**Kick-off: towed underwater camera sled**

Survey crews count animals and map habitat on the seabed from small ships. They need an unpowered camera sled, towed slowly, that brings back live video and stills which can be measured. We expect to build 20 a year. It is a premium product: reliability at sea counts for more than price, but we can't fund heavy tooling.

**Use**
- Depth to 300 m, in seawater up to 25 °C, at up to 1 knot.
- It keeps 1 to 3 m above the bottom without a pilot or constant winch work, while the ship heaves 1.5 m either way. It must not settle on the bottom when the ship stops.
- From 2 m away the picture covers a strip at least 2.5 m wide.
- The picture shows two scale marks 100 mm apart, true within 5 mm at 2 m, and the edges of a counting lane 0.8 to 1.2 m wide.
- Lamp output is at least 12,000 lm.
- The crew sets the view on deck, by hand, from 25° below the horizon to straight down, in steps of 10° or less.

**Handling**
- At most 55 kg, for two people to lift.
- On deck, with the towing gear laid aside, at most 1.4 m wide, 0.65 m fore and aft and 0.55 m high.
- It stands on deck unaided and survives a 3 g landing.
- Any instrument can be exchanged on board with hand tools.
- It lasts a season of daily dives with only a freshwater rinse.

**What it connects to**
- The ship's 9 mm tow cable has a working load of 455 kg, which the sled must hold if it snags. A clump weight ahead takes the cable down.
- One twisted pair carries both power and data, and ends in a two-way wet-mate plug. The deck unit gives 72 V and 200 W at most.

Processes and suppliers are open.

**Design reasoning**

## What loads it

Drag at 1 knot is small: ½ × 1,025 × 0.514² × 0.59 m² ≈ 80 N. Three other cases set the sizes:

- **Snag:** 455 kg, or 4,460 N, on the tow cable.
- **Depth:** 300 m gives 3.0 MPa on every housing and float.
- **Landing:** 3 g on the heaviest hung part, the instrument cradle of about 13.5 kg, gives 397 N.

## Holding height without a pilot

| Option | At the brief's limits | Verdict |
| --- | --- | --- |
| Runners on the bottom | A camera 1 m up needs a frame nearly twice the permitted 0.55 m | out |
| Heavy body hung from the winch | From 2 m, a heave of 1.5 m takes it from 0.5 to 3.5 m | out |
| Buoyant body trailing a chain | It rises until the lifted chain balances its lift | chosen |

The sled displaces about 56 litres: 57.4 kg of seawater against 49.7 kg, so about 8 kg of lift. A 12 kg chain weighs 10.4 kg in water, so the sled carries about three quarters of it. The chain's length sets the height. It is a deck item with a 60 kg weak link, which limits each of its two eyes to about 300 N when they share the pull.

An air-filled plastic float fails: a flat 4 mm wall of 143 mm radius would see 0.75 × 3.0 × (143/4)² ≈ 2,900 MPa. Each HDPE shell is therefore filled with 58 % macrospheres (0.23 g/cm³) and syntactic resin (0.6 g/cm³), 0.385 g/cm³ in all.

## Why it flies broadside

The counting lane needs marks about a metre apart. A long, narrow body would need outriggers. Towed broadside, the cage carries two line lasers 990 mm apart, and its lights sit 457 mm either side of the camera, which keeps lit silt out of the near view.

Two 10 mm end plates stand 1,100 mm apart, joined by 20 × 3 mm tubes. The floats sit high and the instruments low, so it floats upright. Three fins at the tail hold its heading.

## Letting the chain pull without pitching the camera

The centre of buoyancy lies about 50 mm above the centre of mass, so righting is weak: 49.7 × 9.81 × 0.05 = 24 N·m at most. The 8 kg chain pull at a plate's aft edge, 240 mm from the axis, would make 19 N·m and pitch the sled nearly 40°. So the chain hangs from a yoke that swings on the cage's axis.

At 300 N an eye, the yoke's 20 mm arm bends most where the leg's weld begins: 300 × 234 × sin 23° / 785 mm³ ≈ 35 MPa, against about 105 beside a weld. A sideways pull loads the arms harder: the weak link's 589 N on one arm alone would give 589 × 234/785 ≈ 176 MPa, so how the two share it has to be worked out before the test. The arms pass the knobs on the plates with 9 mm to spare, of which a 300 N side pull, end float and weld distortion take 6; whether they still clear at 589 N has to be worked out too.

## Setting the view by hand

A motor would add a seal and a failure for a setting made on deck. A friction clamp alone could slip in a snag. Instead, the cradle turns on two pivots, and six knobs lock it through holes in the plates. There are ten settings: eight steps of 7.5° from 21°, then one of 9° to 90°.

With the knobs out, disc springs press each tilt arm on a fibre washer with 1,000 N. At a friction of 0.35 and a mean radius of 14.6 mm, two pivots hold 10 N·m; the cradle's weight needs about 7.

In the landing, if two mount tubes carry all 397 N at mid-span, each sees 199 × 1,100/4 = 54.7 N·m, or 92 MPa on 597 mm³. 6061-T6 yields at about 240.

## Four legs to the cable

A bridle of four wire ropes keeps the span square to the tow. Shared evenly, a snag puts 1,300 N on each lug: 1,300/(17 × 6) = 13 MPa of tension beside the eye. The sideways part of the pull, about 600 N, bends the lug between its bolts to 600 × 59/4/102 ≈ 87 MPa. But a snag on one corner can put all 4,460 N on one leg, and its lug then sees (13 + 87) × 4,460/1,300 ≈ 343 MPa. That is too much for 316, so the lugs are of duplex 2205, which yields at about 450. For the same case each shackle is rated at 480 kg and each 7 mm rope at 500 kg; 6 mm ones would hold only 280 and 400 kg. The legs also squeeze the plates together with about 1.2 kN; a single tube would buckle only at 3.4 kN. The ring where the legs meet, 16 mm wire on a 43 mm radius, bends to 0.318 × 4,460 × 43/402 = 152 MPa, below the 205 or so at which 316 yields.

## Seeing and measuring through water

Behind a flat port alone, a half-angle of 36° in air shrinks to 26°, and the strip at 2 m to 1.95 m. A hollow-faced corrector lens behind the port restores the angle. Two dot lasers sit 100 mm apart in one yoke on the camera, each aimed in its own cell.

The camera housing's 6 mm aluminium wall sees 3.0 × 44.5/6 = 22 MPa. Its 86 × 8 mm sapphire port sees 1.24 × 3.0 × (34/8)² = 67 MPa, against several hundred. Each cap has two piston O-rings.

## Power and leads

Two lights at 2.5 A, two line lasers at 0.13 A and the dot lasers at 0.1 A take 129 W at 24 V. With 12 W for the boards, that makes 141 W. A 7 ohm cable loop raises the draw at the deck to about 190 W.

Three alike outlets feed Y leads: port, starboard and dot lasers. The inlet has two ways and the outlets five, so no lead fits the wrong voltage. The tether lead leaves the cradle along the tilt axis, so tilting only twists it.

## Materials and processes at 20 a year

| Pieces | Material | Process and what it asks |
| --- | --- | --- |
| End plates | 6061-T6, epoxy coated | laser, then drilled; flat, with inside corners rounded |
| Tubes | 6061-T6, epoxy coated | sawn and cross-drilled; only two lengths |
| Lugs | duplex 2205 | laser; flat |
| Strain eyes | 316 | laser; flat |
| Tube inserts, pivots | 316 | turned |
| Yoke | 6061-T6 | TIG welded, then coated |
| Float shells | HDPE | rotational moulding; cheap tool, even wall, round corners |
| Fins, brackets | acetal | routed from plate |
| Beds, blocks | acetal | milled |
| Collars, sleeves, rings | acetal | turned, or cut from tube |
| Camera housing, cap | 6061-T6, hard anodised | turned, milled; conducts the boards' heat |
| Light and laser housings | titanium grade 2 | turned, milled; no coat to chip |
| Boards | FR4 | etched, reflowed |

Ports, lenses, LEDs, thermal switches, laser modules, connectors, shackles, ropes, clips and fasteners are bought.

Steel and aluminium in seawater make a battery. Epoxy and glass-fibre dowels therefore hold the steel inserts in the tubes, plastic lines the pivots, and zinc anodes guard both plates and the camera.

## Building and servicing it

1. Bond the inserts into the tubes; fill the floats.
2. Build out from one plate: tubes, floats, fins and collars, then the other plate.
3. Build the camera and the lights on their caps; aim each laser in its cell and bond the cell into its housing. Close and pressure-test them all.
4. Assemble the cradle, lift it in from below, and fit yoke, knobs, guards and bridle.

At sea, a light comes off with two band clips and one plug, a laser with one clamp screw and one plug. For the camera, the tether plug is freed from its clamp and the guards, chain yoke and cradle come out first, then two band clips, two cable ties and four plugs are undone.

## Check against the brief

| Target | Verdict |
| --- | --- |
| 300 m | stresses low; pressure test to come |
| 1 to 3 m height, clear when stopped | to be tested; chain length sets it |
| Strip of 2.5 m | about 2.9 m estimated; to be tested |
| Scale marks | 100 mm at the lasers; 5 mm at 2 m allows 2.5 mrad between the beams, and aiming takes 1, but the play in each laser's seat, 0.1 mm in 20, can take 5; so both beams must be trued on a target as their clamps are tightened, then tested |
| Lane 0.8 to 1.2 m | met: 0.99 m at the lasers; at 2 m each may point 2.7° inward, and its clamp's play, 0.1 mm in 20, is 0.3° |
| 12,000 lm | met at the LEDs, which are rated at 8,000 lm each; what leaves the windows is to be tested |
| 25° to straight down, steps to 10° | met as set on deck: 21° to 90°, steps to 9°; afloat, trim may shift the view by about 5°, to be tested |
| 55 kg | met: 49.7 kg, with the 12 kg chain unhooked |
| 1.4 × 0.65 × 0.55 m | met: 1.23 × 0.55 × 0.49 m |
| Stands; 3 g landing | stands on its plates; cradle tubes at 92 MPa, drop to be tested |
| 455 kg snag | lugs and bridle hold it, even on one leg; missed if a single tube is hooked at mid-span (4,460 × 1,100/4/597 ≈ 2,050 MPa) |
| 72 V, 200 W | about 190 W worked out at 7 ohm of cable loop; only 5 % to spare, so to be tested |
| Live video and stills on the same pair | line modem for about 60 Mbit/s; to be tested on the ship's cable |
| Exchange on board | met: only screws, knobs, clips, ties and plugs to undo |
| A season of dives | to be tested |

Weak spots, all still open:

- To survive a hook at mid-span, a tube needs 4,460 × 1,100/4/240 ≈ 5,110 mm³, over eight times what it has, and heavier fittings throughout. Question to the buyer: may a tube hooked there give way and be replaced?
- A cable loop above 7 ohm means dimmer lights. The buyer must tell us what the ship's cable has.
- From 28.5° to 51° the lower guard crosses the view and must be moved to another hole.
- The lights must dim in air. In 25 °C water I estimate 25 + 35 W × 0.9 K/W ≈ 57 °C at the LED. In air the housing could burn a hand, so a thermal switch on each heat sink cuts the driver's supply by itself at 65 °C, give or take 5; bare metal held for 10 s burns from about 55 °C, so a guard over the housing has to be worked out, then tested; a lower limit could cut the lights in warm water.
- The line lasers are levelled by eye; how far a line may lean is still to be worked out.
- The weld of the yoke's leg along its arm carries the chain load and must be inspected.
- The sled trims a few degrees nose up or down with the camera's setting; a sensor reports the true angle.
- The lasers' depth lock still needs its firmware. A 100 mW line laser can injure eyes on deck, so a pressure switch in each one's supply must keep it dark out of the water, whatever the firmware does. This is missed: the laser's cap has about 8 mm free beside the connector's sleeve, and a switch with an M8 thread and a face seal needs about 14. A wider cap, or a switch in the lead, has to be worked out.

The model that follows has neither the laser switches nor stronger tubes. I won't release it until the switches are in and the buyer has answered on the tubes and the cable.

design.py (build123d, millimetres) builds the pieces and their assembly, and ends with product, the parts list, where each made piece names the folder of its shop programs. Its other words: bodies: what moves as one, the first standing still; joins: how the copies of a body hold; joints: a tree, each at 0 in the pose drawn; after: joints that move first; holds_by: the pair that keeps a setting, or hand, or load; stops: copies that meet at the end of a range; cables: drawn only; order: each copy with the way it comes from, and how far; show: about six seconds of the product at work; stands: false if it is held, hung or bolted down; comes_out: pulls right out; slings: cloth or cord fast to two bodies; yearly: how many are made in a year; spec: the ratings, loads, sizes and flows of such a product; tools: tool points with their payload; balances: it walks, flies, swims or balances. Part 1 of 4:

FILE: design.py
"""Towed underwater camera sled: a buoyant open cage that flies broadside on a four-leg bridle.

The span lies along x and the sled is towed toward -y. Flat pieces across the span are drawn in (y, z) about the cage's axis.
Instruments and their mounts are drawn with z along the line of sight and y up.
"""

import functools
import math
from collections import defaultdict, namedtuple

from build123d import *


UP = (Align.CENTER, Align.CENTER, Align.MIN)
DOWN = (Align.CENTER, Align.CENTER, Align.MAX)


def polar(radius, angle):
    """(y, z) about the cage's axis; the angle rises from the tow direction."""
    return (-radius * math.cos(math.radians(angle)), radius * math.sin(math.radians(angle)))


def ring_of(diameter, count, first=0):
    return [(diameter / 2 * math.cos(math.radians(first + 360 * k / count)), diameter / 2 * math.sin(math.radians(first + 360 * k / count))) for k in range(count)]


def both_sides(points):
    return [(side * x, y) for side in (1, -1) for x, y in points]


# ISO metric fasteners
PITCH = {2: 0.4, 2.5: 0.45, 3: 0.5, 4: 0.7, 5: 0.8, 6: 1, 8: 1.25}
TAP_DRILL = {2: 1.6, 2.5: 2.05, 3: 2.5, 4: 3.3, 5: 4.2, 6: 5, 8: 6.8}
CLEARANCE = {2: 2.2, 2.5: 2.9, 3: 3.4, 4: 4.5, 5: 5.5, 6: 6.6, 8: 8.5}
COUNTERBORE = {2.5: 5, 3: 6, 4: 8, 5: 10}
CAP_HEAD = {2: (3.8, 1.5), 2.5: (4.5, 2), 3: (5.5, 2.5), 4: (7, 3), 5: (8.5, 4)}  # diameter, key
HEX_HEAD = {6: (10, 4), 8: (13, 5.3)}  # across flats, height
LOCK_NUT = {5: (8, 4.7, 6.2), 6: (10, 5.2, 7), 8: (13, 6.8, 9.2)}  # across flats, hexagon, overall
WASHER_T = 1.6
PILOT_PITCHES = 3  # a blind tapping hole goes this far past its thread

# End plates
AXIS_Z = 245  # the plates' feet reach 5 past the keel's brackets and collars, which so clear the deck at every tilt
HALF_SPAN, PLATE_T = 550, 10
PLATE_OUT = HALF_SPAN + PLATE_T
PLATE_R, PLATE_HALF, PLATE_TOP, PLATE_CORNER, RIM_ROUND = 266, 240, 200, 60, 3
HUB_WINDOWS, HUB_SPOKE = (52, 93), 30
MID_WINDOWS, RIM_WINDOWS = (120, 160), (184, 208)
SPOKE_STEP, SPOKE_W, WINDOW_CORNER = 36, 22, 5
RIM_WINDOW_END = 43
CORNER_WINDOW = [(68, 181), (156, 181), (126, 147)]
INDEX_STEP, INDEX_FIRST = 7.5, 3.75
INNER_RING, MID_RING, OUTER_RING = 104, 172, 220
CRADLE_HOLES = {INNER_RING: 10, MID_RING: 7, OUTER_RING: 10}  # where the cradle's knobs stand at the least tilt
TILT_STEPS, TILT_RANGE = 9, 69  # eight steps of 7.5 and a last of 9, to look straight down
INDEX_HOLES = {INNER_RING: range(4, 22), MID_RING: range(5, 21), OUTER_RING: range(-2, 28)}
STOP_RING, STOP_ANGLE = 38, 155
STOP_PIN_AT, STOP_PIN = polar(STOP_RING, STOP_ANGLE), (6, 18, 1.2)  # diameter, length, wall; it ends the tilt at straight down
SPARE_HOLES = [polar(107, 10 + 40 * k) for k in range(5)] + [polar(STOP_RING, 180 - STOP_ANGLE)]
PIVOT_HOLE = 8.2
ANODE_HOLE, PLATE_ANODE = 24, (35, 50, 6, 9)  # diameter, length, thread, stud; far aft, where it also trims the sled


def index_hole(ring, number):
    longer = TILT_RANGE - TILT_STEPS * INDEX_STEP if number == CRADLE_HOLES[ring] + TILT_STEPS else 0
    return polar(ring, INDEX_FIRST - INDEX_STEP * number - longer)


# Tow lugs
LUG_RING, LUG_STEP, LUG_W, LUG_T = 252, 6.75, 31, 6
UPPER_LUG = [46.5 - LUG_STEP * k for k in range(3)]
LOWER_LUG = [-30.5 - LUG_STEP * k for k in range(4)]
UPPER_EYE_D, LOWER_EYE_D, NOTCH_R, NOTCH_CORNER = 14, 14, 9, 6
UPPER_EYE, LOWER_EYE = polar(LUG_RING, UPPER_LUG[1]), polar(LUG_RING, LOWER_LUG[1])
EYE_SLOT_W, EYE_SLOT_LEAD = 17, 1.5  # the plate is cut back round the lower eye, and so many degrees toward the pull: the pin bears on the lug alone
UPPER_BOLTS = [polar(LUG_RING, a) for a in (UPPER_LUG[0], UPPER_LUG[-1])]
LOWER_BOLTS = [polar(LUG_RING, a) for a in (LOWER_LUG[0], *LOWER_LUG[2:])]

# Tubes and their fittings
TUBE_D, TUBE_FIT = 20, 20.5
TUBE_WALL = 3
UPPER_GUARD, LOWER_GUARD = 0, 5  # at middle tilts the lower guard is set to another hole, out of the camera's view
GUARDS = [index_hole(OUTER_RING, UPPER_GUARD), index_hole(OUTER_RING, LOWER_GUARD)]
REAR_TUBE = index_hole(OUTER_RING, 22)
FLOAT_RING, FLOAT_ANGLE = 190, 42
FLOAT_TUBES = both_sides([polar(FLOAT_RING, FLOAT_ANGLE)])  # front, rear
FRONT_MOUNT, REAR_MOUNT, KEEL = (index_hole(ring, CRADLE_HOLES[ring]) for ring in (MID_RING, INNER_RING, OUTER_RING))
INSERT_D, INSERT_L, INSERT_THREAD, INSERT_HEAD, INSERT_HEAD_L = 13.7, 45, 15.5, 19.8, 4
GLUE_LINE = 0.15  # epoxy with glass spacer beads, under the insert's head as round its shank
TUBE_END = INSERT_HEAD_L + GLUE_LINE
PIN_D, PIN_L, PIN_HOLE, PIN_AT = 4, 19, 4.2, 23  # a solid glass-fibre dowel, potted in its hole; 19 of unbroken glue line lie behind it
SOCKET_D, SOCKET_L, SOCKET_EDGE, SOCKET_FIT = 32, 25, 1.5, 19.9
COLLAR_D, COLLAR_L, COLLAR_EDGE, SET_SCREW_L = 40, 15, 1.5, 10
SPACER_D, SPACER_L = 30, 10
KNOB_D, KNOB_H, KNOB_NECK, KNOB_STUD = 24, 11, (16, 3), 20
ARM_T, ARM_R, ARM_HUB, ARM_FIT, NOSE_RING, NOSE_R, STOP_PLAY = 6, 16, 20, 20.3, 205, 8, 0.1  # tilt arm
Bush = namedtuple("Bush", "bore outer length flange flange_t")  # flanged plastic plain bushes; the length includes the flange
TILT_BUSH, YOKE_BUSH = Bush(14, 16, 7, 22, 1), Bush(12, 14, 15, 20, 1)
SPAN_PLAY = 0.3  # from each plate, so that the cradle swings and a guard lifts out once their knobs are out
SHORT_HALF = HALF_SPAN - SPAN_PLAY
CAGE_TUBE_L, SHORT_TUBE_L = 2 * (HALF_SPAN - TUBE_END), 2 * (SHORT_HALF - TUBE_END)
BRACKET_X, BRACKET_T, BRACKET_R = (109, 327), 12, 20
LIGHT_X, BLOCK_L, SLEEVE_D, END_RING_L = 457, 50, 40, 6
SLEEVE_SCREW_AT = 12
CENTRE_SLEEVE_L = BRACKET_X[0] - (BRACKET_T + BLOCK_L) / 2
OUTER_SLEEVE_L = LIGHT_X - BRACKET_X[1] - (BRACKET_T + BLOCK_L) / 2

# Floats
FLOAT_A, FLOAT_B, FLOAT_RISE, FLOAT_L, FLOAT_EDGE = 235, 143, 98, 264, 7
FLOAT_IN = HALF_SPAN - FLOAT_L
FLOAT_WALL, FLOAT_BORE, FILL_HOLE, FILL_AT, AIR_HOLE, AIR_AT = 4, 20.5, 32, (0, 178), 10, (45, 175)
BAY_FROM, BAY_HALF = 114, 163
BAY_ROOF, BAY_CORNER = 102, 75  # room for the light and the laser to tilt
RELIEF_FROM, RELIEF_CORNER, RECESS_ROOT = 204, 12, 9
RELIEF_FOOT, RELIEF_KNEE = (194, 116), (144, 176)  # clears the upper lug and its shackle
SPHERE_SHARE, SPHERE_DENSITY, RESIN_DENSITY = 0.58, 0.23, 0.6  # loose 10 mm macrospheres, and the pourable syntactic resin between them; g/cm3
CORE_DENSITY = SPHERE_SHARE * SPHERE_DENSITY + (1 - SPHERE_SHARE) * RESIN_DENSITY

# Tail fins and the tow cable's strain eye
FIN_T, FIN_REAR, FIN_TOP, FIN_BOSS, FIN_CORNER = 12, 276, 167, 21, 8
FIN_HEEL, FIN_THROAT, FIN_CHIN = -72, (214, 50, 108), (126, 22, -40)  # the throat clears the camera's plugs
SIDE_FIN_X, FIN_GAP = 305, 1.5
EYE_T, EYE_RISE, EYE_R, EYE_HOLE, EYE_BOLT_RISE = 5, 52, 15, 20, 25

# Chain yoke
HUB_D, HUB_L, HUB_GAP, HUB_CROSS = 30, 30, 15, 19.9
YOKE_X = PLATE_OUT + HUB_GAP + HUB_L / 2  # the arm passes the knobs at 9; a side pull of 300 N, end float and weld distortion take 6
JOURNAL_D, JOURNAL_COLLAR, HUB_FLOAT = 11.7, 16, 1  # the bushes run loose, so that silt washes out and the welded yoke does not bind
PIVOT_NUT_D, PIVOT_NUT_HEAD, PIVOT_NUT_FLATS, PIVOT_NUT_H, PIVOT_BOLT_L = 13.9, 32, 30, 6, 70
FRICTION_WASHER, THRUST_WASHER, DISC_SPRING = (14.2, 40, 2), (15, 28, 2.5), (14.2, 28, 1)  # hole, outside, thickness
SPRING_FREE, SPRING_FITTED = 1.8, 1.2  # 1000 N on each friction washer: the two pivots hold 10 Nm, and the cradle's weight gives 7
ARM_IN = FRICTION_WASHER[2] + ARM_T
SPRINGS_IN = ARM_IN + TILT_BUSH.flange_t + THRUST_WASHER[2]
PIVOT_NUT_L = SPRINGS_IN + 2 * SPRING_FITTED
YOKE_R, YOKE_ANGLE = 307, 202
YOKE_DROP, YOKE_LIFT = 121.5, 40.5  # its swing, until the arms meet the lower shackles' pins or the crossbar the fins
YOKE_ARM_D, YOKE_ARM_NOSE, YOKE_ARM_L = 20, 20, 294
CROSSBAR_D, CROSSBAR_WALL, CROSSBAR_DRAIN = 30, 2, 8
CROSSBAR = polar(YOKE_R, YOKE_ANGLE)
LEG_T, LEG_BOSS, LEG_R = 6, 20, 16
LEG_TAB, LEG_EYE = polar(250, YOKE_ANGLE), (212, -214)
LEG_X = YOKE_X + YOKE_ARM_D / 2
CROSSBAR_L = 2 * LEG_X
STOW_RING, STOW_STUD = 250, 45  # on deck the yoke's arm rests on this knob's stud, clear of the floor
STOW_AT = polar(STOW_RING, YOKE_ANGLE + math.degrees(math.asin(((YOKE_ARM_D + 6) / 2 + STOP_PLAY) / STOW_RING)))

# Instrument mounts: y is up from the cage's axis, z forward along the line of sight
TILT = math.degrees(math.atan2(REAR_MOUNT[1] - FRONT_MOUNT[1], REAR_MOUNT[0] - FRONT_MOUNT[0]))  # 21 below the horizon
CRADLE = Location((0, 0, AXIS_Z), (90 + TILT, 0, 0))
MOUNT_Y = REAR_MOUNT[1] * math.cos(math.radians(TILT)) - REAR_MOUNT[0] * math.sin(math.radians(TILT))
MOUNT_Z = [-y * math.cos(math.radians(TILT)) - z * math.sin(math.radians(TILT)) for y, z in (FRONT_MOUNT, REAR_MOUNT)]
BLOCK_HALF, BLOCK_PAD, BLOCK_R, BLOCK_CORNER = 32, 26, 27, 4
BLOCK_SCREW, BLOCK_THREAD, BLOCK_LOCK_ANGLE = 25, 13, -60
BED_Y = MOUNT_Y + BLOCK_PAD
BED_T, BED_NOSE, BED_TAIL, BED_CORNER, BED_SEAT, BED_ROUND = 10, 186, 0, 6, 4.5, 5
BED_SCREWS = [z + side * BLOCK_SCREW for z in MOUNT_Z for side in (1, -1)]
BAND_W, BAND_T, BAND_SLOT = 12, 0.7, (39, 1.5)  # the slot in each block's pad lets the bands pass under the bed
LINER_W, LINER_T, LINER_ROOM, LINER_FROM, LINER_TO = 15, 1, 0.8, -25, 58  # rubber keeps the steel bands off the camera; degrees up from its side, to the yoke's tongue
CAMERA_BED = dict(width=64, saddle=100, floor=14, height=34)
LIGHT_BED = dict(width=50, saddle=90, floor=5, height=22)
CAMERA_BANDS, LIGHT_BANDS = (66, 16), (78, 54)  # at steep tilts a nut driver reaches the bands through the hub windows
LIGHT_FACE, CAMERA_FACE = 122, 153
HANGER_W, HANGER_T, HANGER_DROP, HANGER_R, HANGER_SCREW = 50, 20, 84, 25, 16
HANGER_Z = sum(MOUNT_Z) / 2
LASER_FIT, CLAMP_EAR, CLAMP_GAP = 37.7, (20, 35), 2  # ears: width, reach from the bore's centre
EAR_SCREW, EAR_BLEND = 28.5, 4.5
LINE_LASER_X, LINE_LASER_FACE, DOT_LASER_FACE = 495, 158, 70
HANGER_REACH = LINE_LASER_X - LIGHT_X
DOT_SPACING, DOT_RISE, DOT_YOKE_T, DOT_YOKE_Z, DOT_BOSS = 100, 45, 20, 30, 24
TONGUE_T, TONGUE_L, TONGUE_HALF = 4, 22, 22

# Wet-mate connectors: micro circular, 7/16-20 UNF
BULKHEAD_THREAD, BULKHEAD_PITCH, BULKHEAD_DRILL, BULKHEAD_STUD = 11.11, 1.27, 9.9, 12
BULKHEAD_HEX, BULKHEAD_HEX_H, BULKHEAD_D, BULKHEAD_L, BULKHEAD_LOCK = 17, 7, 15.5, 22, (16, 1.5, 14)
CONTACT_RING, CONTACT_D, CONTACT_L, GUIDE_D, GUIDE_L = 8, 2, 7, 3, 9  # the guide pin enters first, so a plug goes in one way only
INLET_WAYS, PORT_WAYS = (90, 270), (60, 120, 180, 240, 300)  # degrees from the guide pin; the 72 V inlet has two pins, the three like 24 V outlets five sockets
PLUG_L, PLUG_TAIL, PLUG_SHOULDER, LOCK_D, LOCK_LIP = 33, 9, 16, 21, 2
LEAD_OUT = BULKHEAD_L + PLUG_L
SEAL_GROOVE = {1.5: (2.1, 1.15), 2: (2.7, 1.5), 2.5: (3.3, 1.9)}  # cord: width, depth
SEAL_LEAD_IN = {1.5: (0.6, 2), 2.5: (0.9, 3)}  # cord: rise, length; a 17 degree ramp whose mouth is wider than the fitted ring, to ISO 3601-2
PISTON_GROOVES = {1.5: (4, 8), 2.5: (6, 11.5)}  # cord: middles of a cap's two grooves, from its flange
PISTON_PLAY, EDGE = 0.1, 0.5
BULKHEAD_SEAL, SENSOR_SEAL, SENSOR_HEX = (11.5, 1.5), (8.5, 1.5), 14
VENT_THREAD, VENT_STUD, VENT_HEAD = 8, 8, (15, 5)  # for the vacuum test before a dive, and to vent a housing before it is opened
BEZEL_SINK, BEZEL_THREAD, POST_THREAD = 3.5, 6.5, 7
CAMERA_CAP_THREAD, LIGHT_CAP_THREAD, LASER_THREAD, LASER_POST_THREAD = 9.5, 5.5, 5.5, 4

# Camera
CAMERA_L, CAMERA_HEAD, CAMERA_D, CAMERA_HEAD_L, CAMERA_CONE = 241.6, 101, 89, 38, 12
CAMERA_BORE, CAMERA_BORE_FROM, CAMERA_THROAT = 77, 34, 62
CAMERA_BEZEL_T, CAMERA_OPENING, CAMERA_OPENING_BEVEL, CAMERA_BEZEL_PCD = 10, (82, 60), 1.5, 93.5
CAMERA_PORT, CAMERA_PORT_T, PORT_PLAY, PORT_PILOT, BEZEL_GAP = 86, 8, 0.4, 2, 0.3  # each bezel stands clear of its housing, so its screws clamp the port on its seat
CORRECTOR_D, CORRECTOR_T, CORRECTOR_R, CORRECTOR_SAG = 67.8, 12, 32, 8  # its hollow face gives the lens the same field in water as in air
CAMERA_FACE_SEAL, CAMERA_CAP_SEAL = (74, 2.5), (73, 2.5)
CAMERA_FLANGE, CAMERA_PISTON, CAMERA_CAP_POCKET, CAMERA_CAP_PCD = 12, 18, 66, 83
CAMERA_PISTON_PLAY = 0.2  # as machined; piston and bore both grow in the hard anodise
CAMERA_BACK = CAMERA_FLANGE - CAMERA_L
CAMERA_BEZEL_SCREWS = ring_of(CAMERA_BEZEL_PCD, 2, 65) + ring_of(CAMERA_BEZEL_PCD, 2, 115)
CAMERA_CAP_SCREWS = ring_of(CAMERA_CAP_PCD, 4, 0)
CAMERA_JACKS = ring_of(CAMERA_CAP_PCD, 2, 45)  # two of each cap's own screws, turned into these threads, push it off
CAMERA_PORTS = both_sides([(-12, 20), (23, -1)])  # tether, starboard, dot lasers, port
SENSOR_AT, SENSOR_THREAD = (0, -1), 8
CAMERA_VENT, CAMERA_ANODE_AT = both_sides([(12, -22)])
BOND_WASHER = (4.8, 0.5)  # serrated, on a bare seat: cap and bezel screws join housing and bezel to the anode in the cap
CAMERA_ANODE, DESICCANT, DESICCANT_AT = (20, 10, 4, 5), (24, 15, 10), (-7, -17)
TRAY_T, TRAY_Y, TRAY_W, TRAY_FRONT, TRAY_EARS, TRAY_EAR_L, TRAY_THREAD = 10, 4.5, 42, 87, 58, 6, 9  # it butts on the cap between the connectors
TRAY_FOOT_SCREWS, TRAY_NOSE_SCREWS = (both_sides([(x, TRAY_Y + TRAY_T / 2)]) for x in (26, 8))
DISC_D, DISC_T, DISC_WINDOW, DISC_WINDOW_AT, MODULE_HOLES = 76.6, 8, 20, (0, 24), ring_of(30 * math.sqrt(2), 4, 45)  # the window passes a ribbon 16 wide
MODULE_W, MODULE_MOUNT, MODULE_GAP, LENS_D, LENS_L, CS_THREAD = 38, (34, 12), 5, 30, 28, (25.4, 0.794, 4)  # CS mount, 1-32 UN
BOARD_T, BOARD_W, BOARD_L, BOARD_Z, BOARD_GAP, PILLAR_STUD = 1.6, 54, 104, -149, 7, 4
BOARD_HOLES = both_sides([(17, 48), (17, -2.5), (17, -48)])  # the middle pair holds the boards flat against their pads
TRAY_REAR, TRAY_NOSE = BOARD_Z - CAMERA_BACK, BOARD_Z + TRAY_FRONT
CAMERA_Y = BED_Y + BED_T + CAMERA_BED["floor"] + CAMERA_D / 2

# Lights; z = 0 is the face
LIGHT_L, LIGHT_HEAD, LIGHT_D, LIGHT_HEAD_L = 132, 74, 70, 28
LIGHT_BEZEL_T, LIGHT_OPENING, LIGHT_BEZEL_PCD = 8, 40, 60
LIGHT_PORT, LIGHT_PORT_T, LIGHT_THROAT, LIGHT_BORE, LIGHT_BORE_FROM = 50, 6, 38, 58, 19
LIGHT_FACE_SEAL, LIGHT_CAP_SEAL = (42, 2), (54, 2.5)
LIGHT_FLANGE, LIGHT_PISTON, LIGHT_CAP_POCKET, LIGHT_CAP_PCD = 12, 16, 22, 64
LIGHT_BACK = LIGHT_FLANGE - LIGHT_L
LIGHT_BEZEL_SCREWS, LIGHT_CAP_SCREWS = ring_of(LIGHT_BEZEL_PCD, 4, 30), ring_of(LIGHT_CAP_PCD, 4, 45)
LIGHT_JACKS, LIGHT_VENT, LIGHT_VENT_THREAD = ring_of(LIGHT_CAP_PCD, 2), (0, -20), 10
LIGHT_POSTS, LIGHT_GAPS, DRIVER_D = ring_of(46, 3, 90), (25, 30), 55
SINK_D, SINK_T, SINK_RECESS, SINK_WIRES, SINK_WIRE_D = 57.9, 23, 34.5, both_sides([(15, 0)]), 4
COB_W, COB_T, COB_FACE, COB_PAD = 24, 1.6, 18, 10.3  # its two solder pads lie on top, in opposite corners
LED_WASHER, LED_WASHER_ROOM = (19, 25, 1), 0.8  # inside the pads, and squeezed by a fifth
REFLECTOR_FOOT, REFLECTOR_FOOT_T, REFLECTOR_D, REFLECTOR_L, REFLECTOR_CONE, REFLECTOR_SPIGOT = 54, 2, 37.6, 11, (19, 35), 3
SINK_DEPTH = COB_T + LED_WASHER_ROOM + REFLECTOR_SPIGOT
REFLECTOR_SCREWS = ring_of(46, 3, 270)
THERMAL_SWITCH, THERMAL_SWITCH_AT = (20, 8, 4), (0, -13)  # on the heat sink's back, between two pillars
LIGHT_Y = BED_Y + BED_T + LIGHT_BED["floor"] + LIGHT_D / 2

# Lasers: line and dot lasers differ in length and module; z = 0 is the face
LASER_D, LINE_LASER_L, DOT_LASER_L = 37.6, 145.5, 90
LASER_BEZEL_T, LASER_OPENING, LASER_BEZEL_PCD = 6, 15, 30
LASER_PORT, LASER_PORT_T, LASER_THROAT, LASER_BORE, LASER_BORE_FROM = 22, 4, 13, 28, 18
LASER_FACE_SEAL, LASER_CAP_SEAL = (15, 2), (25.5, 1.5)
LASER_FLANGE, LASER_PISTON, LASER_CAP_PCD = 6, 12, 32.8
LASER_BEZEL_SCREWS, LASER_CAP_SCREWS = ring_of(LASER_BEZEL_PCD, 3, 90), ring_of(LASER_CAP_PCD, 3, 90)
LASER_JACKS = ring_of(LASER_CAP_PCD, 2)
LASER_POSTS, LASER_GAP, LASER_BOARD_D, DIODE_D, DIODE_L, DIODE_FROM = both_sides([(9.5, 0)]), 10, 27, 12, 30, 9
CELL_D, CELL_L, CELL_LAND, CELL_BORE = 27.95, 22, (12.1, 2), 13
AIM_SCREWS, AIM_AT, AIM_SCREW_L = (90, 210, 330), 17.5, 6
LOOP_R, LOOP_QUARTERS = 9.5, {"Dot": 5, "Line": 8}  # the diode's lead is coiled, and draws out past the housing's mouth

# Where the leads plug into the boards, on each board
POWER_PLUGS = {"tether": (7.6, 46), "starboard": (-13, 36), "dots": (-3, 27), "port": (13, 36), "link": (0, -46)}
CONTROL_PLUGS = {"link": (0, 46), "depth": (-12, 37), "sensor": (0, -44)}
CONVERTER, CONVERTER_AT = (21, 34, 5), (-1, -4)  # these three modules lie under their boards, each on a gap pad on the tray
PROCESSOR, PROCESSOR_AT = (30, 30, 3), (0, -21)
MODEM, MODEM_AT = (30, 40, 5), (0, 21)
PAD_SQUEEZE = 0.2  # pillar, module and solder scatter by 0.3, which leaves 8 to 32 % on the thinner pads
DRIVER_PLUGS = {"supply": (0, -20), "led": (-20, 4), "switch": (0, -7)}
LASER_PLUGS = {"supply": (0, -8.5), "diode": (0, 10)}

# Bridle
Shackle = namedtuple("Shackle", "wire jaw length eye")
SHACKLES = {"upper": Shackle(8, 32, 60, 17), "lower": Shackle(8, 32, 60, 17)}  # the lower jaw spans plate and lug, and still turns in line with its leg
SHACKLE_YAW, SHACKLE_SHIFT, THIMBLE_PLAY = {"upper": 24, "lower": 27}, {"upper": 8.4, "lower": 7.9}, 0.1
SHACKLE_DROOP, ROPE_SAG = 1, {"upper": 18, "lower": 12}
ROPE_D, THIMBLE_R, THIMBLE_L, THIMBLE_LEAN, FERRULE_D, FERRULE_L = 8, 12, 34, 21, 14.5, 85
LINK_SKEW = {"upper": 0.5, "lower": 1}  # an eye that lies askew on the link bears sooner
ROPE_GRAMS, THIMBLE_GRAMS = 0.21, 30  # a mm, an eye
APEX, LINK_R, LINK_D, LINK_SEATS = (0, -1120, AXIS_Z + 287), 43, 16, {"upper": 17, "lower": 47}
HARNESS_D, TIE_W, TIE_T = 7, 4.8, 1.3
CENTRE_TIE, TUBE_TIES, SLEEVE_TIES = 85, (165, 220), (360, 385)

# The tow cable's connector stands in a cross clamp on the rear float tube, with its tail toward the tilt axis
TETHER_X, TETHER_NECK, TETHER_GRIP, TETHER_NOSE = -130, 8, 38, 16
TETHER_L = TETHER_NECK + TETHER_GRIP + TETHER_NOSE
CROSS_D, CROSS_L, CROSS_OFFSET, CROSS_EAR, CROSS_SCREW, CROSS_SLIT = 32, 32, 27, (16, 26), 20, 2  # ears: width, reach from the bore's centre
TETHER_ANGLE = 180 - FLOAT_ANGLE - math.degrees(math.asin(CROSS_OFFSET / FLOAT_RING))
TETHER_TAIL = math.sqrt(FLOAT_RING ** 2 - CROSS_OFFSET ** 2) - TETHER_NECK - TETHER_GRIP / 2  # from the tilt axis
CAMERA_TIES, TETHER_TURN, TETHER_BEND = (-66, -28), 23, 55  # its lead is tied along the camera and leaves the cradle on the tilt axis, so tilting only twists it
CAMERA_LANE = (CAMERA_D + HARNESS_D) / 2 + 0.2
CAMERA_LANE_ANGLE = math.degrees(math.acos(-CAMERA_Y / CAMERA_LANE))  # level with the tilt axis


# ---------------------------------------------------------------- sketches and features that pieces share


def half_section(points):
    """(radius, z) corners, to be revolved about z."""
    with BuildSketch(Plane.XZ) as section:
        Polygon(*points, align=None)
    return section.sketch


def turned(points):
    """A piece of one revolve."""
    with BuildPart() as piece:
        revolve(half_section(points), Axis.Z)
    return piece.part


def ring_section(outer, bore, length, edge=EDGE, lead=EDGE):
    r, b = outer / 2, bore / 2
    return [(b + lead, length), (r - edge, length), (r, length - edge), (r, edge), (r - edge, 0), (b + lead, 0), (b, lead), (b, length - lead)]


def belt(wheels, grow=0):
    """The outline round circles (x, y, radius), listed anticlockwise; a negative radius is an inside corner."""
    wheels = [(Vector(x, y), r + grow) for x, y, r in wheels]
    normals = []
    for (a, ra), (b, rb) in zip(wheels, wheels[1:] + wheels[:1]):
        normals.append(math.atan2((b - a).Y, (b - a).X) - math.acos((ra - rb) / (b - a).length))
    rim = lambda k, angle: wheels[k][0] + Vector(math.cos(angle), math.sin(angle)) * wheels[k][1]
    with BuildSketch() as outline:
        with BuildLine():
            for k, leaves in enumerate(normals):
                way = math.copysign(1, wheels[k][1])
                sweep = way * ((way * (leaves - normals[k - 1])) % math.tau)
                ThreePointArc(rim(k, normals[k - 1]), rim(k, leaves - sweep / 2), rim(k, leaves))
                Line(rim(k, leaves), rim((k + 1) % len(wheels), leaves))
        make_face()
    return outline.sketch


def corners(sketch):
    """The vertices of a sketch in the making at which its outline turns sharply."""
    sharp = []
    for vertex in sketch.vertices():
        ways = [edge % t for edge in sketch.edges() for t in (0, 1) if (edge @ t - Vector(vertex)).length < 1e-4]
        if len(ways) == 2 and abs(ways[0].dot(ways[1])) < 0.999:
            sharp.append(vertex)
    return sharp


def face_at(origin, normal):
    return Plane(origin=origin, z_dir=normal)


def bore(plane, spots, diameter, depth):
    with Locations(plane), Locations(*spots):
        Cylinder(diameter / 2, depth, align=DOWN, mode=Mode.SUBTRACT)


def lead_in(plane, spots, diameter):
    with Locations(plane), Locations(*spots):
        Cone(diameter / 2, diameter / 2 + EDGE, EDGE, align=DOWN, mode=Mode.SUBTRACT)


def slide_bore(low, high, spots, diameter):
    """Through a flat piece that lies between two levels, with a lead-in at each end."""
    bore(top(high), spots, diameter, high - low)
    lead_in(top(high), spots, diameter)
    lead_in(underside(low), flipped(spots), diameter)


def pilot_depth(size, thread):
    return thread + PILOT_PITCHES * PITCH[size]


def tap(plane, spots, size, thread):
    bore(plane, spots, size, thread)
    bore(plane, spots, TAP_DRILL[size], pilot_depth(size, thread))


def counterbore(plane, spots, size, depth, through):
    bore(plane, spots, COUNTERBORE[size], depth)
    bore(plane, spots, CLEARANCE[size], through)


def top(z):
    return Plane.XY.offset(z)


def underside(z):
    """Looks down z; its y runs the other way, so spots go through flipped()."""
    return Plane(origin=(0, 0, z), x_dir=(1, 0, 0), z_dir=(0, 0, -1))


def flipped(spots):
    return [(x, -y) for x, y in spots]


def upper_face(y):
    """Looks up y; spots are (x, -z)."""
    return Plane(origin=(0, y, 0), x_dir=(1, 0, 0), z_dir=(0, 1, 0))


ORIGIN = [(0, 0)]

# ---------------------------------------------------------------- cage


def window(radii, start, end, spoke):
    """One window between two spokes of an end plate."""
    with BuildSketch() as cut:
        Circle(radii[1])
        Circle(radii[0], mode=Mode.SUBTRACT)
        for angle, side in ((start, -1), (end, 1)):
            with Locations(Rot(0, 0, 180 - angle) * Pos(0, side * spoke / 2)):
                Rectangle(4 * PLATE_R, PLATE_R, align=(Align.CENTER, Align.MIN if side > 0 else Align.MAX), mode=Mode.INTERSECT)
        fillet(corners(cut), WINDOW_CORNER)
    return cut.sketch


def plate_blank():
    with BuildSketch() as rim:
        Circle(PLATE_R)
        with Locations((0, -AXIS_Z)):
            Rectangle(2 * PLATE_HALF, AXIS_Z + PLATE_TOP, align=(Align.CENTER, Align.MIN), mode=Mode.INTERSECT)
        fillet([v for v in corners(rim) if v.Y < PLATE_TOP - 1], PLATE_CORNER)
        for side in (1, -1):
            with Locations((side * (-UPPER_EYE[0] - NOTCH_R + 50), UPPER_EYE[1] - NOTCH_R + 50)):
                RectangleRounded(100, 100, NOTCH_R, mode=Mode.SUBTRACT)
        fillet(corners(rim), NOTCH_CORNER)
    with BuildSketch() as corner:
        Polygon(*CORNER_WINDOW[::-1], align=None)
        fillet(corner.vertices(), WINDOW_CORNER)
    spokes = [-90 + SPOKE_STEP * k for k in range(6)]
    front = [window(HUB_WINDOWS, a, a + 90, HUB_SPOKE) for a in (-90, 0)]
    front += [window(MID_WINDOWS, a, b, SPOKE_W) for a, b in zip(spokes, spokes[1:])]
    front += [window(RIM_WINDOWS, a, min(b, RIM_WINDOW_END), SPOKE_W) for a, b in zip(spokes, spokes[1:5])]
    with BuildSketch() as windows:
        add([*front, corner.sketch])
        mirror(about=Plane.YZ)
    with BuildSketch() as blank:
        add(rim.sketch)
        add(windows.sketch, mode=Mode.SUBTRACT)
        add(belt([(*LOWER_EYE, EYE_SLOT_W / 2), (*polar(LUG_RING, LOWER_LUG[1] + EYE_SLOT_LEAD), EYE_SLOT_W / 2)]), mode=Mode.SUBTRACT)
    return blank.sketch


ANODE_AT = index_hole(OUTER_RING, ANODE_HOLE)
PLATE_DRILLING = {
    CLEARANCE[6]: [index_hole(ring, k) for ring, numbers in INDEX_HOLES.items() for k in numbers if k != ANODE_HOLE] + FLOAT_TUBES + SPARE_HOLES,
    CLEARANCE[8]: both_sides(UPPER_BOLTS) + LOWER_BOLTS,
    PIVOT_HOLE: ORIGIN,
    STOP_PIN[0]: [STOP_PIN_AT],
}
PLATE_THREADS = [ANODE_AT, STOW_AT]


def make_end_plate():
    with BuildPart() as plate:
        extrude(plate_blank(), PLATE_T, dir=(0, 0, 1))
        fillet([edge for face in plate.faces().filter_by(Plane.XY) for edge in face.outer_wire().edges()], RIM_ROUND)
        for diameter, spots in PLATE_DRILLING.items():
            bore(top(PLATE_T), spots, diameter, PLATE_T)
        bore(top(PLATE_T), PLATE_THREADS, 6, PLATE_T)
    return plate.part


def tow_lug(angles, bolts, eye, eye_d):
    with BuildPart() as lug:
        with BuildSketch():
            with BuildLine(mode=Mode.PRIVATE) as arc:
                ThreePointArc(*[polar(LUG_RING, a) for a in (angles[0], (angles[0] + angles[-1]) / 2, angles[-1])])
            SlotArc(arc.edges()[0], LUG_W)
        extrude(amount=LUG_T, dir=(0, 0, 1))
        bore(top(LUG_T), bolts, CLEARANCE[8], LUG_T)
        bore(top(LUG_T), [eye], eye_d, LUG_T)
    return lug.part


def make_upper_lug():
    return tow_lug(UPPER_LUG, UPPER_BOLTS, UPPER_EYE, UPPER_EYE_D)


def make_lower_lug():
    return tow_lug(LOWER_LUG, LOWER_BOLTS, LOWER_EYE, LOWER_EYE_D)


def pin_places(length):
    return [side * (length / 2 + TUBE_END - PIN_AT) for side in (1, -1)]


def span_tube(length):
    """Sealed by its two inserts, so its bare bore stays dry; cross-drilled for their dowels."""
    with BuildPart() as tube:
        Cylinder(TUBE_D / 2, length)
        Cylinder(TUBE_D / 2 - TUBE_WALL, length, mode=Mode.SUBTRACT)
        bore(upper_face(TUBE_D / 2), [(0, z) for z in pin_places(length)], PIN_HOLE, TUBE_D)
    return tube.part


def make_cage_tube():
    return span_tube(CAGE_TUBE_L)


def make_short_tube():
    return span_tube(SHORT_TUBE_L)


INSERT_SECTION = [
    (0, 0), (INSERT_HEAD / 2 - 2 * EDGE, 0), (INSERT_HEAD / 2, -2 * EDGE), (INSERT_HEAD / 2, -INSERT_HEAD_L), (INSERT_D / 2, -INSERT_HEAD_L),
    (INSERT_D / 2, 2 * EDGE - INSERT_L), (INSERT_D / 2 - 2 * EDGE, -INSERT_L), (0, -INSERT_L)]


def make_tube_insert():
    """Bonded in a jig that sets the tube's length, and dowelled while the epoxy is wet. No metal joins the steel to the aluminium, and no passage leads into the bore."""
    with BuildPart() as insert:
        revolve(half_section(INSERT_SECTION), Axis.Z)
        tap(top(0), ORIGIN, 6, INSERT_THREAD)
        bore(upper_face(INSERT_D / 2), [(0, PIN_AT)], PIN_HOLE, INSERT_D)
    return insert.part


SOCKET_SECTION = ring_section(SOCKET_D, SOCKET_FIT, SOCKET_L, SOCKET_EDGE)
COLLAR_SECTION = ring_section(COLLAR_D, TUBE_FIT, COLLAR_L, COLLAR_EDGE)
SPACER_SECTION = ring_section(SPACER_D, TUBE_FIT, SPACER_L)
OUTER_SLEEVE_SECTION = ring_section(SLEEVE_D, TUBE_FIT, OUTER_SLEEVE_L, 2 * EDGE)
CENTRE_SLEEVE_SECTION = ring_section(SLEEVE_D, TUBE_FIT, CENTRE_SLEEVE_L, 2 * EDGE)
END_RING_SECTION = ring_section(SLEEVE_D, TUBE_FIT, END_RING_L)


def make_tube_socket():
    return turned(SOCKET_SECTION)


def make_collar():
    with BuildPart() as collar:
        revolve(half_section(COLLAR_SECTION), Axis.Z)
        bore(upper_face(COLLAR_D / 2), [(0, -COLLAR_L / 2)], 5, COLLAR_D / 2)
    return collar.part


def make_eye_spacer():
    return turned(SPACER_SECTION)


def make_end_ring():
    return turned(END_RING_SECTION)


def sleeve(section):
    """A set screw keeps it from turning under the leads that are tied to it."""
    with BuildPart() as piece:
        revolve(half_section(section), Axis.Z)
        bore(upper_face(SLEEVE_D / 2), [(0, -SLEEVE_SCREW_AT)], 5, SLEEVE_D / 2)
    return piece.part


def make_outer_sleeve():
    return sleeve(OUTER_SLEEVE_SECTION)


def make_centre_sleeve():
    return sleeve(CENTRE_SLEEVE_SECTION)


# ---------------------------------------------------------------- floats, fins, strain eye


@functools.cache
def float_body(inset=0):
    """The float's skin, or the room that lies inset behind it. z = 0 is the inner face."""
    a, b = FLOAT_A - inset, FLOAT_B - inset
    r, (foot_x, foot_y), (knee_x, knee_y) = RELIEF_CORNER, RELIEF_FOOT, RELIEF_KNEE
    with BuildPart() as recesses:
        with BuildSketch(top(BAY_FROM - inset)), Locations((0, BAY_ROOF + inset)):
            RectangleRounded(2 * (BAY_HALF + inset), 2 * FLOAT_A, BAY_CORNER + inset, align=(Align.CENTER, Align.MAX))
        extrude(amount=2 * FLOAT_L)
        with BuildSketch(top(RELIEF_FROM - inset)):
            add(belt([(foot_x + r, foot_y + r, r), (2 * FLOAT_A, foot_y + r, r), (knee_x + r, 2 * FLOAT_A, r), (knee_x + r, knee_y + r, r)], inset))
            mirror(about=Plane.YZ)
        extrude(amount=2 * FLOAT_L, dir=(0, 0, 1))
        fillet(recesses.edges().filter_by_position(Axis.Z, 0, FLOAT_L), RECESS_ROOT + inset)
    with BuildPart() as body:
        with BuildSketch(top(inset)), Locations((0, FLOAT_RISE)):
            Ellipse(a, b, rotation=180)
        extrude(amount=FLOAT_L - 2 * inset)
        add(recesses.part, mode=Mode.SUBTRACT)
        outside = []
        for edge in body.edges():
            middle = edge @ 0.5
            normals = [f.normal_at(middle) for f in body.faces() if edge in f.edges()]
            on_skin = math.hypot(middle.X / a, (middle.Y - FLOAT_RISE) / b) > 0.999 or middle.Z > FLOAT_L - inset - 0.01
            if on_skin and len(normals) == 2 and normals[0].dot(normals[1]) < 0.98:
                outside.append(edge)
        fillet(outside, FLOAT_EDGE - inset)
    return body.part


def make_float_shell():
    with BuildPart() as shell:
        add(float_body())
        add(float_body(FLOAT_WALL), mode=Mode.SUBTRACT)
        bore(top(FLOAT_L), FLOAT_TUBES, FLOAT_BORE, FLOAT_L)
        bore(top(FLOAT_L), [FILL_AT], FILL_HOLE, 2 * FLOAT_WALL)
        bore(top(FLOAT_L), [AIR_AT], AIR_HOLE, 2 * FLOAT_WALL)
    return shell.part


@functools.cache
def make_float_core():
    """The shell is filled with macrospheres round two mandrels and flooded with slow resin, in six lifts that each cool first. It is watertight, so the holes stay open."""
    with BuildPart() as core:
        add(float_body(FLOAT_WALL))
        bore(top(FLOAT_L), FLOAT_TUBES, FLOAT_BORE, FLOAT_L)
    return core.part


FIN_EYE_BOLT = (FLOAT_TUBES[1][0], FLOAT_TUBES[1][1] + EYE_BOLT_RISE)
FIN_TAIL = [(*REAR_TUBE, FIN_BOSS), (FIN_REAR - FIN_CORNER, FIN_HEEL + FIN_CORNER, FIN_CORNER), (FIN_REAR - FIN_CORNER, FIN_TOP - FIN_CORNER, FIN_CORNER)]


def make_centre_fin():
    throat_y, throat_low, throat_high = FIN_THROAT
    y, z = FLOAT_TUBES[1]
    outline = FIN_TAIL + [
        (y - FIN_BOSS + 2 * FIN_CORNER, FIN_TOP - 2 * FIN_CORNER, 2 * FIN_CORNER), (y, z, FIN_BOSS),
        (throat_y - FIN_CORNER, throat_high - FIN_CORNER, -FIN_CORNER), (throat_y - FIN_CORNER, throat_low, -FIN_CORNER),
        (FIN_CHIN[0] + FIN_CORNER, FIN_CHIN[1] - FIN_CORNER, FIN_CORNER), (FIN_CHIN[0] + FIN_CORNER, FIN_CHIN[2], FIN_CORNER)]
    with BuildPart() as fin:
        extrude(belt(outline), FIN_T, dir=(0, 0, 1))
        slide_bore(0, FIN_T, [REAR_TUBE, FLOAT_TUBES[1]], TUBE_FIT)
        bore(top(FIN_T), [FIN_EYE_BOLT], CLEARANCE[5], FIN_T)
    return fin.part


def make_side_fin():
    """Its throat fits the float's trailing edge; a set screw locks it on the rear tube."""
    on_float = lambda angle: ((FLOAT_A + FIN_GAP) * math.cos(math.radians(angle)), FLOAT_RISE + (FLOAT_B + FIN_GAP) * math.sin(math.radians(angle)))
    front = REAR_TUBE[0] - FIN_BOSS + FIN_CORNER
    with BuildPart() as fin:
        with BuildSketch() as outline:
            add(belt(FIN_TAIL + [(front, FIN_TOP - FIN_CORNER, FIN_CORNER)]))
            with BuildSketch(mode=Mode.SUBTRACT):
                with BuildLine():
                    for angle in range(-50, 50, 20):
                        ThreePointArc(on_float(angle), on_float(angle + 10), on_float(angle + 20))
                    Line(on_float(50), on_float(-50))
                make_face()
            fillet([v for v in corners(outline) if v.Y > FIN_TOP - 1 or v.X < front], FIN_CORNER / 2)
        extrude(amount=FIN_T, dir=(0, 0, 1))
        slide_bore(0, FIN_T, [REAR_TUBE], TUBE_FIT)
        bore(face_at((REAR_TUBE[0] - FIN_BOSS, REAR_TUBE[1], FIN_T / 2), (-1, 0, 0)), ORIGIN, 5, FIN_BOSS)
    return fin.part


def make_strain_eye():
    with BuildPart() as eye:
        extrude(belt([(0, 0, EYE_R + 1), (0, EYE_RISE, EYE_R)]), EYE_T, dir=(0, 0, 1))
        for rise, diameter in ((0, TUBE_FIT), (EYE_BOLT_RISE, CLEARANCE[5]), (EYE_RISE, EYE_HOLE)):
            bore(top(EYE_T), [(0, rise)], diameter, EYE_T)
    return eye.part


# ---------------------------------------------------------------- pivots and chain yoke

JOURNAL_FROM, JOURNAL_L = HUB_GAP - YOKE_BUSH.flange_t - HUB_FLOAT / 2, HUB_GAP + HUB_L + YOKE_BUSH.flange_t + HUB_FLOAT / 2
JOURNAL_SECTION = [
    (PIVOT_HOLE / 2, JOURNAL_L), (JOURNAL_D / 2 - EDGE, JOURNAL_L), (JOURNAL_D / 2, JOURNAL_L - EDGE), (JOURNAL_D / 2, JOURNAL_FROM),
    (JOURNAL_COLLAR / 2, JOURNAL_FROM), (JOURNAL_COLLAR / 2, 0), (PIVOT_HOLE / 2, 0)]
PIVOT_NUT_SECTION = [
    (4, 0), (PIVOT_NUT_D / 2 - EDGE, 0), (PIVOT_NUT_D / 2, -EDGE), (PIVOT_NUT_D / 2, -PIVOT_NUT_L),
    (PIVOT_NUT_HEAD / 2, -PIVOT_NUT_L), (PIVOT_NUT_HEAD / 2, -PIVOT_NUT_L - PIVOT_NUT_H), (4, -PIVOT_NUT_L - PIVOT_NUT_H)]
HUB_SECTION = ring_section(HUB_D, YOKE_BUSH.outer, HUB_L, 2 * EDGE)

YOKE_ARM_SECTION = [(0, -YOKE_ARM_NOSE), (YOKE_ARM_D / 2 - 1, -YOKE_ARM_NOSE), (YOKE_ARM_D / 2, 1 - YOKE_ARM_NOSE), (YOKE_ARM_D / 2, YOKE_ARM_L), (0, YOKE_ARM_L)]


def make_pivot_sleeve():
    return turned(JOURNAL_SECTION)


def make_pivot_nut():
    """The tilt arm's journal, tapped M8 for the pivot bolt. Drawn up to the plate, its head sets the disc springs to their fitted height."""
    with BuildPart() as nut:
        revolve(half_section(PIVOT_NUT_SECTION), Axis.Z)
        Box(2 * PIVOT_NUT_HEAD, PIVOT_NUT_FLATS, 2 * PIVOT_NUT_HEAD, mode=Mode.INTERSECT)
    return nut.part


def make_yoke_hub():
    with BuildPart() as hub:
        revolve(half_section(HUB_SECTION), Axis.Z)
        bore(upper_face(HUB_D / 2), [(0, -HUB_L / 2)], HUB_CROSS, HUB_D)
    return hub.part


def make_yoke_arm():
    with BuildPart() as arm:
        revolve(half_section(YOKE_ARM_SECTION), Axis.Z)
        bore(face_at((YOKE_ARM_D / 2, 0, 0), (1, 0, 0)), ORIGIN, YOKE_BUSH.outer, YOKE_ARM_D)
        bore(face_at((YOKE_ARM_D / 2, 0, YOKE_R), (1, 0, 0)), ORIGIN, CROSSBAR_D, YOKE_ARM_D)
    return arm.part


def make_yoke_leg():
    with BuildPart() as leg:
        extrude(belt([(*LEG_EYE, LEG_R), (*CROSSBAR, LEG_BOSS), (*LEG_TAB, LEG_R)]), LEG_T, dir=(0, 0, 1))
        bore(top(LEG_T), [CROSSBAR], CROSSBAR_DRAIN, LEG_T)
        bore(top(LEG_T), [LEG_EYE], CLEARANCE[6], LEG_T)
    return leg.part


def make_crossbar():
    with BuildPart() as bar:
        Cylinder(CROSSBAR_D / 2, CROSSBAR_L)
        Cylinder(CROSSBAR_D / 2 - CROSSBAR_WALL, CROSSBAR_L, mode=Mode.SUBTRACT)
    return bar.part


# ---------------------------------------------------------------- tilting cradle


def stop_nose():
    """Middle of the nose that meets the lower guard's socket at the least tilt."""
    reach = SOCKET_D / 2 + NOSE_R + STOP_PLAY
    lag = math.degrees(math.acos((OUTER_RING ** 2 + NOSE_RING ** 2 - reach ** 2) / (2 * OUTER_RING * NOSE_RING)))
    return polar(NOSE_RING, INDEX_FIRST - INDEX_STEP * LOWER_GUARD - lag)


def stop_lobe():
    """Middle of the lobe whose flank meets the stop pin at the greatest tilt."""
    lead = math.acos((ARM_HUB - NOSE_R) / STOP_RING) - math.acos((ARM_HUB + STOP_PIN[0] / 2 + STOP_PLAY) / STOP_RING)
    return polar(STOP_RING, STOP_ANGLE + TILT_RANGE + math.degrees(lead))


def make_tilt_arm():
    with BuildPart() as arm:
        with BuildSketch() as outline:
            add(belt([(0, 0, ARM_HUB), (*FRONT_MOUNT, ARM_R), (*REAR_MOUNT, ARM_R), (*stop_lobe(), NOSE_R)]))
            add(belt([(*FRONT_MOUNT, ARM_R - 2), (*stop_nose(), NOSE_R)]))
            fillet(corners(outline), NOSE_R)
        extrude(amount=ARM_T, dir=(0, 0, 1))
        bore(top(ARM_T), ORIGIN, TILT_BUSH.outer, ARM_T)
        bore(top(ARM_T), [FRONT_MOUNT, REAR_MOUNT], ARM_FIT, ARM_T)
    return arm.part


def make_bracket():
    with BuildPart() as bracket:
        extrude(belt([(*spot, BRACKET_R) for spot in (FRONT_MOUNT, KEEL, REAR_MOUNT)]), BRACKET_T, dir=(0, 0, 1))
        slide_bore(0, BRACKET_T, [FRONT_MOUNT, KEEL, REAR_MOUNT], TUBE_FIT)
    return bracket.part


def block_outline():
    x = BLOCK_HALF - BLOCK_CORNER
    return belt([(0, 0, BLOCK_R), (x, 6, BLOCK_CORNER), (x, BLOCK_PAD - BLOCK_CORNER, BLOCK_CORNER), (-x, BLOCK_PAD - BLOCK_CORNER, BLOCK_CORNER), (-x, 6, BLOCK_CORNER)])


def radial(angle, radius, z=0):
    """Looks outward from the z axis, as the head of a set screw does."""
    return Rot(0, 0, angle) * Pos(radius, 0, z) * Rot(0, 90, 0)


def make_bed_block():
    """Threaded on a mount tube; it carries a bed on its flat, and a set screw takes the play out of its bore."""
    with BuildPart() as block:
        extrude(block_outline(), BLOCK_L / 2, both=True)
        slide_bore(-BLOCK_L / 2, BLOCK_L / 2, ORIGIN, TUBE_FIT)
        tap(upper_face(BLOCK_PAD), both_sides([(BLOCK_SCREW, 0)]), 5, BLOCK_THREAD)
        with Locations((0, BLOCK_PAD, 0)):
            Box(BAND_SLOT[0], 2 * BAND_SLOT[1], BLOCK_L, mode=Mode.SUBTRACT)
        bore(radial(BLOCK_LOCK_ANGLE, BLOCK_R), ORIGIN, 5, BLOCK_R)
    return block.part


def bed_plan(width):
    """Seen from above: (x, -z)."""
    with BuildSketch() as plan, Locations((0, -(BED_NOSE + BED_TAIL) / 2)):
        RectangleRounded(width, BED_NOSE - BED_TAIL, BED_CORNER)
    return plan.sketch


BED_SUNK_SCREWS = [(0, -z) for z in BED_SCREWS[1:]]
HANGER_SCREWS = both_sides([(HANGER_SCREW, -HANGER_Z)])


def bed(diameter, sunk, width, saddle, floor, height):
    """A plate with a saddle for one instrument; y = 0 is its underside, whose edges are round for the bands to slide on."""
    with BuildPart() as piece:
        with BuildSketch(upper_face(0)):
            add(bed_plan(width))
        extrude(amount=height)
        fillet(piece.edges().group_by(Axis.Y)[0], BED_ROUND)
        with Locations((0, BED_T, saddle)):
            Box(2 * width, height, BED_NOSE, align=(Align.CENTER, Align.MIN, Align.MIN), mode=Mode.SUBTRACT)
        bore(top(saddle), [(0, BED_T + floor + diameter / 2)], diameter, saddle)
        counterbore(upper_face(height), sunk, 5, height - BED_SEAT, height)
        bore(upper_face(height), [(0, -BED_SCREWS[0])], CLEARANCE[5], height)
    return piece.part


def make_camera_bed():
    return bed(CAMERA_D, BED_SUNK_SCREWS, **CAMERA_BED)


def make_light_bed():
    return bed(LIGHT_D, BED_SUNK_SCREWS + HANGER_SCREWS, **LIGHT_BED)


def pinch(seat, side):
    """Slits a laser's seat through its ears, which point along its y, and drills them for an M4 screw from that side."""
    with Locations(seat * Pos(0, CLAMP_EAR[1] / 2)):
        Box(CLAMP_GAP, CLAMP_EAR[1] + 2, 2 * HANGER_T, mode=Mode.SUBTRACT)
    bore(pinch_face(seat, side), ORIGIN, CLEARANCE[4], CLAMP_EAR[0] / 2)
    bore(pinch_face(seat, side), ORIGIN, 4, CLAMP_EAR[0])


def pinch_face(seat, side):
    return seat * Pos(side * CLAMP_EAR[0] / 2, EAR_SCREW) * Rot(0, 90 * side, 0)


HANGER_SEAT = Rot(0, 0, 180)
HANGER_HOLES = [(side * HANGER_SCREW - HANGER_REACH, 0) for side in (1, -1)]


def hanger_outline():
    """About the laser's axis."""
    r = BLOCK_CORNER
    outer, inner = HANGER_W / 2 - HANGER_REACH - r, r - HANGER_W / 2 - HANGER_REACH
    with BuildSketch() as outline:
        add(belt([(0, 0, HANGER_R), (outer, HANGER_DROP - r, r), (inner, HANGER_DROP - r, r), (inner, HANGER_DROP - HANGER_R, r)]))
        Rectangle(*CLAMP_EAR, align=(Align.CENTER, Align.MAX))
        fillet([v for v in corners(outline) if v.Y > 1 - CLAMP_EAR[1]], EAR_BLEND)
    return outline.sketch


def make_laser_hanger():
    with BuildPart() as hanger:
        extrude(hanger_outline(), HANGER_T / 2, both=True)
        slide_bore(-HANGER_T / 2, HANGER_T / 2, ORIGIN, LASER_FIT)
        pinch(HANGER_SEAT, -1)
        tap(upper_face(HANGER_DROP), HANGER_HOLES, 5, BLOCK_THREAD)
    return hanger.part


DOT_SEATS = both_sides([(DOT_SPACING / 2, DOT_RISE)])


def dot_seat(side):
    return Pos(side * DOT_SPACING / 2, DOT_RISE, DOT_YOKE_T / 2) * Rot(0, 0, -90 * side)


def dot_yoke_outline():
    """About the camera's axis."""
    with BuildSketch() as outline:
        with Locations((0, DOT_RISE - DOT_BOSS)):
            Rectangle(DOT_SPACING, DOT_BOSS, align=(Align.CENTER, Align.MIN))
        with Locations(*DOT_SEATS):
            Circle(DOT_BOSS)
        with Locations((0, DOT_RISE)):
            Rectangle(DOT_SPACING + 2 * CLAMP_EAR[1], CLAMP_EAR[0])
        Circle(CAMERA_D / 2, mode=Mode.SUBTRACT)
        fillet([v for v in corners(outline) if v.Y > DOT_RISE - DOT_BOSS + 1 and abs(v.X) < DOT_SPACING / 2 + CLAMP_EAR[1] - 1], EAR_BLEND)
    return outline.sketch


def tongue_outline():
    with BuildSketch() as outline:
        Circle(CAMERA_D / 2 + TONGUE_T)
        Circle(CAMERA_D / 2, mode=Mode.SUBTRACT)
        Rectangle(2 * TONGUE_HALF, CAMERA_D, align=(Align.CENTER, Align.MIN), mode=Mode.INTERSECT)
    return outline.sketch


def make_dot_yoke():
    """Holds the two dot lasers 100 apart; the camera's rear band passes over its tongue."""
    with BuildPart() as yoke:
        extrude(dot_yoke_outline(), DOT_YOKE_T, dir=(0, 0, 1))
        extrude(tongue_outline(), TONGUE_L, dir=(0, 0, -1))
        bore(top(DOT_YOKE_T), DOT_SEATS, LASER_FIT, DOT_YOKE_T)
        lead_in(underside(0), flipped(DOT_SEATS), LASER_FIT)
        for side in (1, -1):
            pinch(dot_seat(side), -side)
    return yoke.part


# ---------------------------------------------------------------- pressure housings


def bezel_section(outer, opening, thickness, port):
    r, seat = outer / 2, (port + PORT_PLAY) / 2
    return [(opening / 2, 0), (r - 1.5, 0), (r, -1.5), (r, BEZEL_GAP - thickness), (seat, BEZEL_GAP - thickness), (seat, PORT_PILOT - thickness), (opening / 2, PORT_PILOT - thickness)]


def port_seat(bezel, port_t):
    return PORT_PILOT - bezel - port_t


def groove_section(r, z, wide, high):
    return half_section([(r, z), (r + wide, z), (r + wide, z + high), (r, z + high)])


def face_groove(z, seal):
    width, depth = SEAL_GROOVE[seal[1]]
    revolve(groove_section(seal[0] / 2, z - depth, width, depth), Axis.Z, mode=Mode.SUBTRACT)


def cap_section(outer, flange, housing_bore, piston, play=PISTON_PLAY):
    """z = 0 is the face that meets the housing; the piston points to +z."""
    r, p = outer / 2, (housing_bore - play) / 2
    return [(0, piston), (p - EDGE, piston), (p, piston - EDGE), (p, 0), (r, 0), (r, EDGE - flange), (r - EDGE, -flange), (0, -flange)]


def piston_grooves(housing_bore, seal):
    width, depth = SEAL_GROOVE[seal[1]]
    for z in PISTON_GROOVES[seal[1]]:
        revolve(groove_section(housing_bore / 2 - depth, z - width / 2, depth, width), Axis.Z, mode=Mode.SUBTRACT)


def seal_lead_in(housing_bore, z, seal):
    rise, length = SEAL_LEAD_IN[seal[1]]
    return [(housing_bore / 2 + rise, z), (housing_bore / 2, z + length)]


CAMERA_SEAT = port_seat(CAMERA_BEZEL_T, CAMERA_PORT_T)
CAMERA_BEZEL_SECTION = bezel_section(CAMERA_HEAD, CAMERA_OPENING[1] - 10, CAMERA_BEZEL_T, CAMERA_PORT)
CAMERA_OUTSIDE = [(CAMERA_HEAD / 2, -CAMERA_BEZEL_T), (CAMERA_HEAD / 2, -CAMERA_HEAD_L), (CAMERA_D / 2, -CAMERA_HEAD_L - CAMERA_CONE), (CAMERA_D / 2, CAMERA_BACK)]
CAMERA_INSIDE = [*seal_lead_in(CAMERA_BORE, CAMERA_BACK, CAMERA_CAP_SEAL), (CAMERA_BORE / 2, -CAMERA_BORE_FROM), (CAMERA_THROAT / 2, -CAMERA_BORE_FROM)]
CAMERA_MOUTH = [
    ((CAMERA_PORT + PORT_PLAY) / 2, -CAMERA_BEZEL_T), ((CAMERA_PORT + PORT_PLAY) / 2, CAMERA_SEAT), (CORRECTOR_D / 2 + 0.1, CAMERA_SEAT),
    (CORRECTOR_D / 2 + 0.1, CAMERA_SEAT - CORRECTOR_T - 0.5), (CAMERA_THROAT / 2, CAMERA_SEAT - CORRECTOR_T - 0.5)]
CAMERA_CAP_SECTION = cap_section(CAMERA_D, CAMERA_FLANGE, CAMERA_BORE, CAMERA_PISTON, CAMERA_PISTON_PLAY)
